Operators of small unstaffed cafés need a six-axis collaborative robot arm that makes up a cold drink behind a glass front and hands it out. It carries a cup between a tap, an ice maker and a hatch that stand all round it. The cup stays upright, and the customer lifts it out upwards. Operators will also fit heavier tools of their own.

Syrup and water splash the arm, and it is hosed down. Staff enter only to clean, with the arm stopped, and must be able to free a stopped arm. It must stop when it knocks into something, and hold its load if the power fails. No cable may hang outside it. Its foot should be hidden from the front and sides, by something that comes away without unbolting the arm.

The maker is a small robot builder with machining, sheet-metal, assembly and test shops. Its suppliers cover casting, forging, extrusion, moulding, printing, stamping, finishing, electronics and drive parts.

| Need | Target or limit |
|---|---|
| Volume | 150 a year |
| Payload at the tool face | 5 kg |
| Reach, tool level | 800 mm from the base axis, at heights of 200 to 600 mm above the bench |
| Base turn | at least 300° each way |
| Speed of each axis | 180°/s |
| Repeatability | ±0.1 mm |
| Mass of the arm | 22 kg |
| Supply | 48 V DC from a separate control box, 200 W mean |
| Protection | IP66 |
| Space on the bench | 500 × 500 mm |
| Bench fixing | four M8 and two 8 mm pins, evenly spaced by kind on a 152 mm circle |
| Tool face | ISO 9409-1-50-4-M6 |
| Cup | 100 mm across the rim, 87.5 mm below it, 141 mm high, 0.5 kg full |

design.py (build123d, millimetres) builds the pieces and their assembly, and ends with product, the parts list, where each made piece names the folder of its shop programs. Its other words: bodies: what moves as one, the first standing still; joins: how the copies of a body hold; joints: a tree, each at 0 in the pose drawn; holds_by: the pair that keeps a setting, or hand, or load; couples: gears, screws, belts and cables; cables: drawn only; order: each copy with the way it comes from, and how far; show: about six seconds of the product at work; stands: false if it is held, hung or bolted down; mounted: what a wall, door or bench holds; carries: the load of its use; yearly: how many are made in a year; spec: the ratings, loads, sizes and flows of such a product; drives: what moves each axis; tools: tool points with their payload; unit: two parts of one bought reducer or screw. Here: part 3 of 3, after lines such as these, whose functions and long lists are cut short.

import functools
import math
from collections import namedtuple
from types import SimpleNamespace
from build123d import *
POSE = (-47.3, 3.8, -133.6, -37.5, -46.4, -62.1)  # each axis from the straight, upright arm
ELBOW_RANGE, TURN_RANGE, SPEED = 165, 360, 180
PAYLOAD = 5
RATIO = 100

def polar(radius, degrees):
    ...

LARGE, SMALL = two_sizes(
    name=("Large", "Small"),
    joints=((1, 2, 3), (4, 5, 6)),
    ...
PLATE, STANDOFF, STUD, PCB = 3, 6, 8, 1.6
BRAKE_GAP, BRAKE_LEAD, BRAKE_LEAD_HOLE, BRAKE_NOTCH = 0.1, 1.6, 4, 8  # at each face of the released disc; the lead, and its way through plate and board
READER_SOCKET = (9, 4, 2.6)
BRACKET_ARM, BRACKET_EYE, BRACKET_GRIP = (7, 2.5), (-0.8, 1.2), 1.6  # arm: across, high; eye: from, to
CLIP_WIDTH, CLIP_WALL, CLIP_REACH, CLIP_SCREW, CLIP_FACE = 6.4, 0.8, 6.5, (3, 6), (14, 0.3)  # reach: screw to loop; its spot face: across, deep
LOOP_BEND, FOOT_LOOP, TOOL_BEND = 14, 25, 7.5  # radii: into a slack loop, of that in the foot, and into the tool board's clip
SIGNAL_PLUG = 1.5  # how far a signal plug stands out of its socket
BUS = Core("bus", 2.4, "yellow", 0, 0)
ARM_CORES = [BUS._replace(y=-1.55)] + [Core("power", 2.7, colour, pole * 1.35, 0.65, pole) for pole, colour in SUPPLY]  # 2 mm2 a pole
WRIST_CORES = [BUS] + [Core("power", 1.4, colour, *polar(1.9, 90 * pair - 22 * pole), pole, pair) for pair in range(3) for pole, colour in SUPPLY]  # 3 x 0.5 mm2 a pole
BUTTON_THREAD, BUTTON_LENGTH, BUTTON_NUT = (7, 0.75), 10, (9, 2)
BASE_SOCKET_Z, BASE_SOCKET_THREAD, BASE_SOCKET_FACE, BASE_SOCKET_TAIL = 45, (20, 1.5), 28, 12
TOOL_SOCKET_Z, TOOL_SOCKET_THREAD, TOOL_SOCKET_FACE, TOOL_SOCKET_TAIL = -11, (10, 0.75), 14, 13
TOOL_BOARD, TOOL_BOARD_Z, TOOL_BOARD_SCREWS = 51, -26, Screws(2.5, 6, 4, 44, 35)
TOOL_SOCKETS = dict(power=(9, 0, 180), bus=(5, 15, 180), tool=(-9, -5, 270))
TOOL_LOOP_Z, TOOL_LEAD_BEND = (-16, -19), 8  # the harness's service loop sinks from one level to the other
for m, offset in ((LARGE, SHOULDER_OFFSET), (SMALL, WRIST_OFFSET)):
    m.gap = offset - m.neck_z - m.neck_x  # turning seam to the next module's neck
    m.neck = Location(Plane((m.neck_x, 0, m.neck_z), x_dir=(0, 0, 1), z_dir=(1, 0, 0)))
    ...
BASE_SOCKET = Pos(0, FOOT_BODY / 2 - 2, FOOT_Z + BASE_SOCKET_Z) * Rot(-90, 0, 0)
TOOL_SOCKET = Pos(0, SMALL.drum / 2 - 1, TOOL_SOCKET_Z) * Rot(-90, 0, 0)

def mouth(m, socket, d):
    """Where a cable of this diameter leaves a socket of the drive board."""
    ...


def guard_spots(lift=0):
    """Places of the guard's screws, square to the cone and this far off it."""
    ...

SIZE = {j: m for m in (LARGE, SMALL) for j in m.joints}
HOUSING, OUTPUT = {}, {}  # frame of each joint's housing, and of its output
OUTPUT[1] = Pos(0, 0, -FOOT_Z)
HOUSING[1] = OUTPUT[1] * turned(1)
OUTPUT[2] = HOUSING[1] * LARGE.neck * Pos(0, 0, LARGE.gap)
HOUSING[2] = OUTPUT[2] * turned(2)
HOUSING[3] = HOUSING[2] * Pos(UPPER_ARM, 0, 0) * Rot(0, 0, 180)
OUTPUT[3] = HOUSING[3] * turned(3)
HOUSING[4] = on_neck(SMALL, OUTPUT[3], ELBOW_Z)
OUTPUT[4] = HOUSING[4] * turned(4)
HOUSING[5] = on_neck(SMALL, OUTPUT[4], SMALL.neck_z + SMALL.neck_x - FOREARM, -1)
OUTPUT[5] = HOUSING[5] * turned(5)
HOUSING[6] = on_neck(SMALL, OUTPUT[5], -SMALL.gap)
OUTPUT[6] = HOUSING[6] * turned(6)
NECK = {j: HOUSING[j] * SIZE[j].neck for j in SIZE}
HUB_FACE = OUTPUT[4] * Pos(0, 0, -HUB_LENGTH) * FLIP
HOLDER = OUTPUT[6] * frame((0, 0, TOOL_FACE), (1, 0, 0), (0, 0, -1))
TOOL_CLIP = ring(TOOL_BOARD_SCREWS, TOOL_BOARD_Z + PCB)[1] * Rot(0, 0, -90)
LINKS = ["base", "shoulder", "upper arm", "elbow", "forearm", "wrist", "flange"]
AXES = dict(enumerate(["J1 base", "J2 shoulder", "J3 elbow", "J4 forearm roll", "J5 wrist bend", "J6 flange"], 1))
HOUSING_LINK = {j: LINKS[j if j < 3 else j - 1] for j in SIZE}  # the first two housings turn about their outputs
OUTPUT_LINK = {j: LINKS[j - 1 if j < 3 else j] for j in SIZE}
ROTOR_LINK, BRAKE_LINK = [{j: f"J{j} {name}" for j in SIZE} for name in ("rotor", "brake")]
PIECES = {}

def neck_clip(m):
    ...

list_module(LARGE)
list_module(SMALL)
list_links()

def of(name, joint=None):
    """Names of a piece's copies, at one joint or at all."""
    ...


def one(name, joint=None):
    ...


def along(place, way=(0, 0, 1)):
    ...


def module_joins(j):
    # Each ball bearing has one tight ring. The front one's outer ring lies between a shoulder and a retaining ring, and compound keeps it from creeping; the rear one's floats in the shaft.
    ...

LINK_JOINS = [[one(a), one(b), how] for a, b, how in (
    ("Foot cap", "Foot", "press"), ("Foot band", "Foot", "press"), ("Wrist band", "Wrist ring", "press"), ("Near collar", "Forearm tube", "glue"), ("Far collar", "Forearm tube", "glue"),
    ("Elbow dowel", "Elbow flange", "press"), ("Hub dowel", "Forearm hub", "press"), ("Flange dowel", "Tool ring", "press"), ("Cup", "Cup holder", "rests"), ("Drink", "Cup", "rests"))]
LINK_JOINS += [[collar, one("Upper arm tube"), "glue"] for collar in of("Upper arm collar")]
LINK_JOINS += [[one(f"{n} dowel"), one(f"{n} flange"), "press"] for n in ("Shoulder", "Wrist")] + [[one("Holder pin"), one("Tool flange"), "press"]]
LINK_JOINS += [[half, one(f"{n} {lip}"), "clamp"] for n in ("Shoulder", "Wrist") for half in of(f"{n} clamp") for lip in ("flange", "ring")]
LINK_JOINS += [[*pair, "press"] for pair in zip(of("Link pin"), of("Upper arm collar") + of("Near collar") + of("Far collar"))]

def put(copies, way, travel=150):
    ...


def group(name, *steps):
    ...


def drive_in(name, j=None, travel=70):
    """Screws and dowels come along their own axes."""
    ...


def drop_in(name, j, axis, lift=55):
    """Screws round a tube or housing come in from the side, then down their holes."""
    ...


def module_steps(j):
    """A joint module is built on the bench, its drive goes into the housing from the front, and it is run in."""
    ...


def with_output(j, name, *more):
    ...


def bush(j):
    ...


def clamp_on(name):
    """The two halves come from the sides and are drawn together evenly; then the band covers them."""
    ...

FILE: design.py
def assembly_order():
    z, neck = {j: along(OUTPUT[j]) for j in SIZE}, {j: along(NECK[j]) for j in SIZE}
    steps = [step for j in SIZE for step in module_steps(j)] + [
        group("foot", {"put": of("Foot")}, bush(1), drive_in("Base socket"), {"put": of("Foot band"), "in_place": "opened"}),
        with_output(1, "@foot", put(of("Foot cap"), -z[1], 50)),
        group("shoulder flange", {"put": of("Shoulder flange")}, bush(2), drive_in("Shoulder dowel")),
        with_output(2, "@shoulder flange"),
        group("elbow flange", {"put": of("Elbow flange")}, bush(3), drive_in("Elbow dowel")),
        with_output(3, "@elbow flange"),
        group("wrist flange", {"put": of("Wrist flange")}, bush(5), drive_in("Wrist dowel")),
        with_output(5, "@wrist flange"),
        group("forearm hub", {"put": of("Forearm hub")}, bush(4), drive_in("Hub dowel")),
        group("elbow", {"put": ["@J4 module"]}, put(of("Elbow plate"), neck[4]), drive_in("Elbow neck screw")),
        group("upper arm", {"put": of("Upper arm tube")}, put(of("Upper arm collar", 2), -neck[2]), put(of("Upper arm collar", 3), -neck[3]), drive_in("Link pin", 2), drive_in("Link pin", 3)),
        group("forearm", {"put": of("Forearm tube")}, put(of("Near collar"), z[4]), put(of("Far collar"), -z[4]), drive_in("Link pin", 4), drive_in("Link pin", 5)),
        group("tool ring", {"put": of("Tool ring")}, bush(6), drive_in("Flange dowel"), drive_in("Tool socket")),
        group("tool flange", {"put": of("Tool flange")}, drive_in("Holder pin"), put(of("Tool board"), z[6]), drive_in("Tool board screw"),
              put(of("cable clip", 6)[1:], z[6], 50), drive_in("Tool clip screw")),
        with_output(6, "@tool ring", put(["@tool flange"], -z[6]), drive_in("Flange screw"), put(of("Wrist ring"), neck[6]), drive_in("Wrist ring screw")),
        {"put": ["@J1"]},
        put(of("Shoulder ring"), neck[1]), drive_in("Shoulder ring screw"), put(["@J2"], neck[1]), clamp_on("Shoulder"),
        put(["@upper arm"], neck[2]), drop_in("Large neck screw", 2, NECK[2]), put(["@J3"], neck[2]), drop_in("Large neck screw", 3, NECK[3]),
        put(["@elbow"], -z[3]), drop_in("Elbow screw", 3, OUTPUT[3], 25), put(["@forearm hub"], -z[4]), drive_in("output screw", 4),
        put(["@forearm"], -z[4]), drop_in("Hub screw", 4, HUB_FACE), put(["@J5"], -z[4]), drop_in("Small neck screw", 5, NECK[5]),
        put(of("Collar guard"), along(NECK[5] * guard_spots()[0]), 40), drive_in("Guard screw", travel=25),
        put(["@J6"], -z[5]), clamp_on("Wrist")]
    for j in SIZE:
        steps += [put(of("cable grommet", j), z[j], 80), put([f"@J{j} cover"], z[j], 80), drive_in("cover washer", j), drive_in("long cover screw", j), drive_in("short cover screw", j)]
    steps += [put(of("Plinth"), (0, -1, 0), 400), put(of("Cup holder"), -z[6]), drive_in("Holder screw", travel=30),
              put(of("Cup"), (0, 0, 1), 200), put(of("Drink"), (0, 0, 1), 200)]
    return group("robot", *steps)["steps"]


# ---------------------------------------------------------------- cables
def stops(link, place, *points):
    return [[link, (place * Pos(Vector(p))).position, along(place, Vector(way).normalized())] for p, way in points]


def bend(start, way, onward, radius):
    start, way, onward, half = Vector(start), Vector(way), Vector(onward), math.sqrt(0.5)
    return [(start, way), (start + (way * half + onward * (1 - half)) * radius, way + onward), (start + (way + onward) * radius, onward)]


def fanned(arc, fan):
    """A bend along which a core moves sideways to its place in the plug."""
    (middle, slope), (end, way) = arc[1:]
    return [arc[0], (middle + fan * 0.4, slope + fan / 7), (end + fan, way)]


def turn_round(centre, radius, start, end, high, low):
    """An arc about an upright axis, from one angle and level to another."""
    count, slope = math.ceil(abs(end - start) / 45), (low - high) / radius / math.radians(abs(end - start))
    steps = [(start + (end - start) * k / count, high + (low - high) * k / count) for k in range(count + 1)]
    return [(Vector(centre) + Vector(*polar(radius, angle), z), Vector(*polar(1, angle + math.copysign(90, end - start)), slope)) for angle, z in steps]


def slack_loop(radius, sweep, depth):
    """Down from the origin, through a bend, and clockwise by sweep round a circle that touches the z axis, to this depth."""
    hand, length = math.copysign(1, sweep), radius * math.radians(abs(sweep))
    pitch, entry = (depth - LOOP_BEND) / length, []
    for down, onward in (polar(1, angle) for angle in (0, 30, 60)):
        run = LOOP_BEND * (1 - down)
        angle = 180 - hand * math.degrees(run / radius)
        entry.append((Vector(radius, 0) + Vector(*polar(radius, angle), -LOOP_BEND * onward - pitch * run), Vector(*polar(onward, angle - hand * 90), -down - pitch * onward)))
    return entry + turn_round((radius, 0), radius, 180 - hand * math.degrees(LOOP_BEND / radius), 180 - sweep, -LOOP_BEND * (1 + pitch), -depth)


def backward(way):
    return [[link, point, -direction] for link, point, direction in way[::-1]]


def swerved(first, second):
    """Two ways, joined by an S between their parallel ends."""
    (link, start, way), end = first[-1], second[0][1]
    chord = (end - start).normalized()
    return first + [[link, (start + end) / 2, chord * 2 * chord.dot(way) - way]] + second


def laid(core, line, start):
    """A core's way beside the bundle's centre line. The bundle starts down the z axis of this place, and doesn't turn on its way."""
    way, side = [], along(start, (1, 0, 0))
    for link, point, onward in line:
        side = (side - onward * side.dot(onward)).normalized()
        way.append([link, point + side * core.x + side.cross(onward) * core.y, onward])
    return way


def contact(m, end, core):
    """A core's socket at the neck's or the tube's end of a board, and its place across the plug."""
    if core.kind == "bus":
        return f"{end}_bus", 0
    if m is LARGE:
        return f"{end}_power", 2.5 * core.pole + core.d * (core.pair - 1)
    return (f"tube_pair{core.pair}", core.pole) if end == "tube" else ("neck_power", core.pole + 4 * (core.pair - 1))


def through_plug(m, core, angle, middle, pin):
    """A core's straight way out of a socket that faces this way."""
    way = Vector(*polar(1, angle))
    start = middle + Vector(-way.Y * pin, way.X * pin, m.plug_lift)
    return (start, way), (start + way * (m.power_plug if core.kind == "power" else SIGNAL_PLUG), way)


def off_socket(m, end, core):
    name, pin = contact(m, end, core)
    return through_plug(m, core, m.sockets[name][2], mouth(m, name, BUS.d), pin)


def down_tube(j, core):
    """From the board through the grommet and into the tube, where the cores lie loose. At the joint's zero they are parallel, so here they are turned by its angle."""
    m, (plug, (start, way)) = SIZE[j], off_socket(SIZE[j], "tube", core)
    grip, twist = Vector(core.x, core.y, m.plate_top + BRACKET_EYE[1]), POSE[j - 1] * (-1 if j < 3 else 1)
    radius = min(start.Z - grip.Z, (grip - start).dot(way))
    arc = bend((core.x, core.y, start.Z - radius), (0, 0, 1), -way, radius)
    across = Vector(-way.Y, way.X)
    run = backward(stops(HOUSING_LINK[j], HOUSING[j], ((core.x, core.y, m.magnet_top), (0, 0, 1)), *fanned(arc, across * (start - grip).dot(across)), (plug[0], -way)))
    spread = m.tube[1] / 6
    for k, link in ((1, HOUSING_LINK[j]), (2, OUTPUT_LINK[j])):
        run += stops(link, HOUSING[j] * Rot(0, 0, twist * k / 3), ((core.x * spread, core.y * spread, m.magnet_top * (3 - k) / 3), (0, 0, -1)))
    return run


def tube_end(j):
    return stops(OUTPUT_LINK[j], OUTPUT[j], ((0, 0, SIZE[j].inner_ring[1]), (0, 0, -1)))

def through_clip(m, link, place, way):
    return stops(link, place, *[((CLIP_REACH, end * way * CLIP_WIDTH / 2, CLIP_WALL + m.clip / 2), (0, way, 0)) for end in (-1, 1)])


def into_neck(j):
    """Centre line in a neck: a slack loop of a full turn, then the clip on the stator support."""
    m, link = SIZE[j], HOUSING_LINK[j]
    hand, lean = -m.clip_side, math.degrees(math.asin(1 - CLIP_REACH / m.loop))
    loop = slack_loop(m.loop, hand * (450 - lean), m.neck_x - m.clip_seat.position.X - CLIP_WALL - m.clip / 2)
    return stops(link, NECK[j] * Rot(0, 0, -hand * lean), *loop) + through_clip(m, link, HOUSING[j] * neck_clip(m), m.clip_side)


def out_of_neck(j, core):
    """From the board's socket over its edge, toward the clip."""
    m, (plug, (start, way)) = SIZE[j], off_socket(SIZE[j], "neck", core)
    return stops(HOUSING_LINK[j], HOUSING[j], plug, *bend(start, way, (0, 0, -1), m.drop_x - start.X))


def into_foot():
    top, level = 2 * LARGE.deck, BASE_SOCKET.position.Z
    return stops("base", OUTPUT[1] * Pos(0, 0, top), *slack_loop(FOOT_LOOP, 360, top - level)) + stops("base", OUTPUT[1] * BASE_SOCKET, ((0, 0, -BASE_SOCKET_TAIL), (0, 0, 1)))


def into_tool():
    """Centre line in the tool ring: a service loop round its wall, then the clip on the board."""
    grip, top, (high, low) = through_clip(SMALL, "flange", OUTPUT[6] * TOOL_CLIP, 1), SMALL.inner_ring[1], TOOL_LOOP_Z
    x, y, z = (OUTPUT[6].inverse() * Pos(grip[0][1])).position
    radius = TOOL_BEND - x
    loop = turn_round((0, 0), radius, 0, -180, high, low)[1:] + turn_round((x, y - TOOL_BEND), TOOL_BEND, 180, 90, (2 * low + z) / 3, z)[:-1]
    return stops("flange", OUTPUT[6] * Pos(0, 0, top), *slack_loop(radius / 2, 180, top - high)) + stops("flange", OUTPUT[6], *loop) + grip


def off_tool_board(core):
    x, y, angle = TOOL_SOCKETS[core.kind]
    return stops("flange", OUTPUT[6], *through_plug(SMALL, core, angle, Vector(x, y, TOOL_BOARD_Z + PCB + BUS.d / 2 + 0.2), contact(SMALL, "neck", core)[1]))


def harness():
    def across_joint(j, neck, core):
        return down_tube(j, core) + swerved(laid(core, tube_end(j) + into_neck(neck), OUTPUT[j]), backward(out_of_neck(neck, core)))

    ways = []
    for core in ARM_CORES:
        upper_arm = laid(core, backward(into_neck(2)) + into_neck(3), HOUSING[2])
        ways += [(core, down_tube(1, core) + laid(core, tube_end(1) + into_foot(), OUTPUT[1])), (core, across_joint(2, 1, core)),
                 (core, swerved(swerved(out_of_neck(2, core), upper_arm), backward(out_of_neck(3, core))))]
    ways += [(core, across_joint(j, j + 1, core)) for j in (3, 4, 5) for core in WRIST_CORES]
    ways += [(core, down_tube(6, core) + swerved(laid(core, into_tool(), OUTPUT[6]), backward(off_tool_board(core)))) for core in WRIST_CORES]
    return [{"d": core.d, "finish": f"{core.colour} rubber", "through": way} for core, way in ways]


def module_leads(j):
    m = SIZE[j]

    def lead(d, colour, *points):
        return {"d": d, "finish": f"{colour} rubber", "through": stops(HOUSING_LINK[j], HOUSING[j], *points)}

    d, radius = m.motor_lead, 3.1 * m.motor_lead
    plug, coil, low = mouth(m, "motor", d) - Vector(0, m.power_plug), m.stator[0] / 2 - 2.2, m.lead_slot[1] + d
    leads = [lead(d, colour, ((k * 1.5 * d, -coil, low), (0, -1, 0)), *bend((k * 1.5 * d, plug.Y, low), (0, -1, 0), (0, 0, 1), radius),
                  *bend((k * 1.5 * d, plug.Y - radius, plug.Z - radius), (0, 0, 1), (0, 1, 0), radius), (plug + Vector(k * 1.5 * d, m.power_plug), (0, 1, 0)))
             for k, colour in ((-1, "black"), (0, "white"), (1, "blue"))]
    plug = mouth(m, "brake", BRAKE_LEAD)
    radius = -plug.Y - SIGNAL_PLUG
    leads.append(lead(BRAKE_LEAD, "black", ((m.brake_lead_x, 0, m.plate_z), (0, 0, 1)), *bend((m.brake_lead_x, 0, plug.Z - radius), (0, 0, 1), (0, -1, 0), radius), (plug, (0, -1, 0))))
    tail = ((m.button_at[0] - BUTTON_THREAD[0] / 2, m.button_at[1], m.button_z - BUTTON_LENGTH + 2), (-1, 0, 0)) if m is SMALL else ((*m.button_at, m.button_z - BUTTON_LENGTH), (0, 0, -1))
    way = Vector(*polar(1, m.sockets["button"][2]))
    loop = [Vector(tail[0]), *map(Vector, m.button_loop), mouth(m, "button", 1.2) + way * SIGNAL_PLUG]
    leads.append(lead(1.2, "grey", tail, *[(here, onward - last) for last, here, onward in zip(loop, loop[1:], loop[2:])], (loop[-1], -way)))
    plug, low = mouth(m, "encoder", 2.4) + Vector(0, SIGNAL_PLUG), m.plate_top + PCB + 1.2  # round the board's rim, to a socket on top
    rim, radius = max(math.sqrt(m.board ** 2 / 4 - plug.X ** 2), plug.Y + 1), (plug.Z - low) / 2
    leads.append(lead(1, "grey", ((m.reader[0] + READER_SOCKET[0] / 2, m.reader[2] / 2 - 2, low), (0, 1, 0)), *bend((plug.X, rim, low), (0, 1, 0), (0, 0, 1), radius),
                      *bend((plug.X, rim + radius, low + radius), (0, 0, 1), (0, -1, 0), radius)[1:], (plug, (0, -1, 0))))
    return leads


def tool_lead():
    """From the tool socket in a service loop over the harness, and down to the board."""
    (x, y, _), r, tail, high, low = TOOL_SOCKETS["tool"], TOOL_LEAD_BEND, TOOL_SOCKET.position.Y - TOOL_SOCKET_TAIL, TOOL_SOCKET_Z, TOOL_BOARD_Z + PCB + 1.5
    down = turn_round((r + x / 2, y - SIGNAL_PLUG), r - x / 2, 0, -180, high - 1, low)
    way = [*bend((0, tail, high), (0, -1, 0), (1, 0, 0), r), *bend((r, tail - r, high), (1, 0, 0), (0, -1, 0), r)[1:], ((2 * r, 0, high), (0, -1, 0)), *down[:-1], ((x, y, low), (0, 1, 0))]
    return {"d": 2, "finish": "grey rubber", "through": stops("flange", OUTPUT[6], *way)}


SERVING = [  # one round with the cup upright, gently enough not to spill: the six axes, and seconds
    ((80, 6, 10, 10, 20, -3), 1.3),  # from the tap to the ice maker
    ((165, -12, 26, 37.5, 21, -28), 1.4),  # to the window
    ((180, -36, 54, 37.5, 25, -28), 0.9),  # hand the drink out
    ((270, -4, 20, 20, 22, -12), 1.6),
    ((360, 0, 0, 0, 0, 0), 1.3)]  # back under the tap

product = {
    "name": "Six-axis collaborative arm with cup holder",
    "yearly": 150,
    "pieces": {name: p.entry for name, p in PIECES.items()},
    "bodies": {link: [c.name for p in PIECES.values() for c in p.copies if c.link == link] for link in [*LINKS, *ROTOR_LINK.values(), *BRAKE_LINK.values()]},
    # Every screw in metal is set with threadlocker, and the metal faces between housings, collars and flanges with anaerobic sealant; neither is drawn
    "joins": [join for j in SIZE for join in module_joins(j)] + LINK_JOINS,
    "joints": [{"name": AXES[j], "type": "hinge", "on": LINKS[j - 1], "moves": LINKS[j], "at": (HOUSING[j] * Pos(0, 0, SIZE[j].neck_z)).position, "axis": along(HOUSING[j]),
                "range": [round(end * (ELBOW_RANGE if j == 3 else TURN_RANGE) - POSE[j - 1], 1) for end in (-1, 1)]} for j in SIZE]
    + [{"name": ROTOR_LINK[j], "type": "hinge", "on": HOUSING_LINK[j], "moves": ROTOR_LINK[j], "at": (HOUSING[j] * Pos(0, 0, SIZE[j].stack[0])).position, "axis": along(HOUSING[j])} for j in SIZE]
    # The disc floats on the shaft's flats and closes its other gap itself; it is listed as part of the rotor
    + [{"name": BRAKE_LINK[j], "type": "slide", "on": HOUSING_LINK[j], "moves": BRAKE_LINK[j], "at": (HOUSING[j] * Pos(0, 0, m.coil_z)).position, "axis": -along(HOUSING[j]),
        "range": [0, BRAKE_GAP], "holds_by": [one("brake", j), one("brake armature", j)]} for j, m in SIZE.items()],
    "couples": [{"follows": ROTOR_LINK[j], "drive": AXES[j], "ratio": RATIO if j < 3 else -RATIO, "between": [one("wave generator", j), one("flexspline", j)], "unit": True} for j in SIZE],
    "drives": [{"joint": AXES[j], "by": [one("stator", j), one("rotor", j)], "rated": m.torque[0], "peak": m.torque[1], "speed": SPEED, "brake": True} for j, m in SIZE.items()],
    "tools": [{"on": one("Tool flange"), "at": HOLDER.position, "payload_kg": PAYLOAD}],
    # Rails, from the control box (left out) through the base socket, whose shell earths the foot, and on from board to board:
    # - Motor rail, red and black cores: 48 V, 15 A lasting, limited to 28 A; the controller plans its moves within that. The box's 15 A slow fuse guards the XT30 plugs and 2 mm2 of the arm
    #   and the three contacts and 1.5 mm2 a pole of the wrist (16 A peak) alike. The tool board has a 1 A fuse, and makes 12 V, 2 A for the tool socket;
    #   its two low-side outputs switch 1 A each, with a Schottky diode across each load.
    # - Run line, in the yellow bundle: 48 V, 0.85 A with all brakes pulling, 0.3 A once they are held at half voltage. It alone feeds the brake coils and each board's 12 V for the gate drivers;
    #   neither the standby line nor a motor that feeds back can reach it.
    # - Standby line, in the yellow bundle with its return and the CAN pair: 48 V, 0.2 A, on through a stop. Each board steps it down to 3.3 V, 0.15 A (controller, bus, encoders).
    # Stop button, or the switch on the glass's door: the box slows the motors, and after 0.5 s at most one channel opens the motor rail and the other the run line. The bridges go dead and springs set the brakes,
    # whatever the firmware or a release button does.
    # Motor (20 A peak large, 6 A small): its board's three-phase bridge, by three leads; shunts trip the bridge through the controller's comparators, and a thermistor watches it.
    # Brake: the board's low-side switch, by the black lead. Its disc is free as soon as the coil pulls, under any load.
    # Release button: a 3.3 V input of the board's controller, by the thin grey lead; it feeds nothing. To free a stopped arm, a keyed hold-to-run switch on the box gives back the run line alone.
    # Only a press that starts after that counts. The controller shorts the motor before it lifts that brake, so that the loaded joint sinks at about 4 degrees a second, and sets it again above 10.
    # Both encoders: one reader, on the board's SPI by the flat grey lead. The rotor's ring gives commutation and the fine angle, and the output's ring only which turn the rotor is on.
    # The joint's whole turns are counted in the controller's flash, and the brake keeps them true without power. There is no fan.
    "cables": harness() + [lead for j in SIZE for lead in module_leads(j)] + [tool_lead()],
    # Each harness is made up with its plugs. Its neck end is plugged and clipped through the open neck. As the joint goes on, its other plugs are drawn one by one through bush, tube and eye,
    # and the split grommet follows. Between grommet and clip the cores lie loose, with a slack loop that feeds them as the joint turns, and that lets the tool flange come 50 off its ring.
    "order": assembly_order(),
    "show": [{"move": dict(zip(AXES.values(), angles)), "seconds": seconds} for angles, seconds in SERVING],
    "carries": [{"on": of("Tool flange"), "newtons": PAYLOAD * 10}],
    "stands": False,
    "mounted": of("Foot") + of("Plinth"),  # the foot is bolted to the bench; the plinth only stands on it
    "spec": {"grams": 26200, "volts": 48, "watts": 200, "ip": 66,
             "mates": [[one("Tool flange"), "PCD 50"], [one("Foot"), "PCD 152"]]},
}
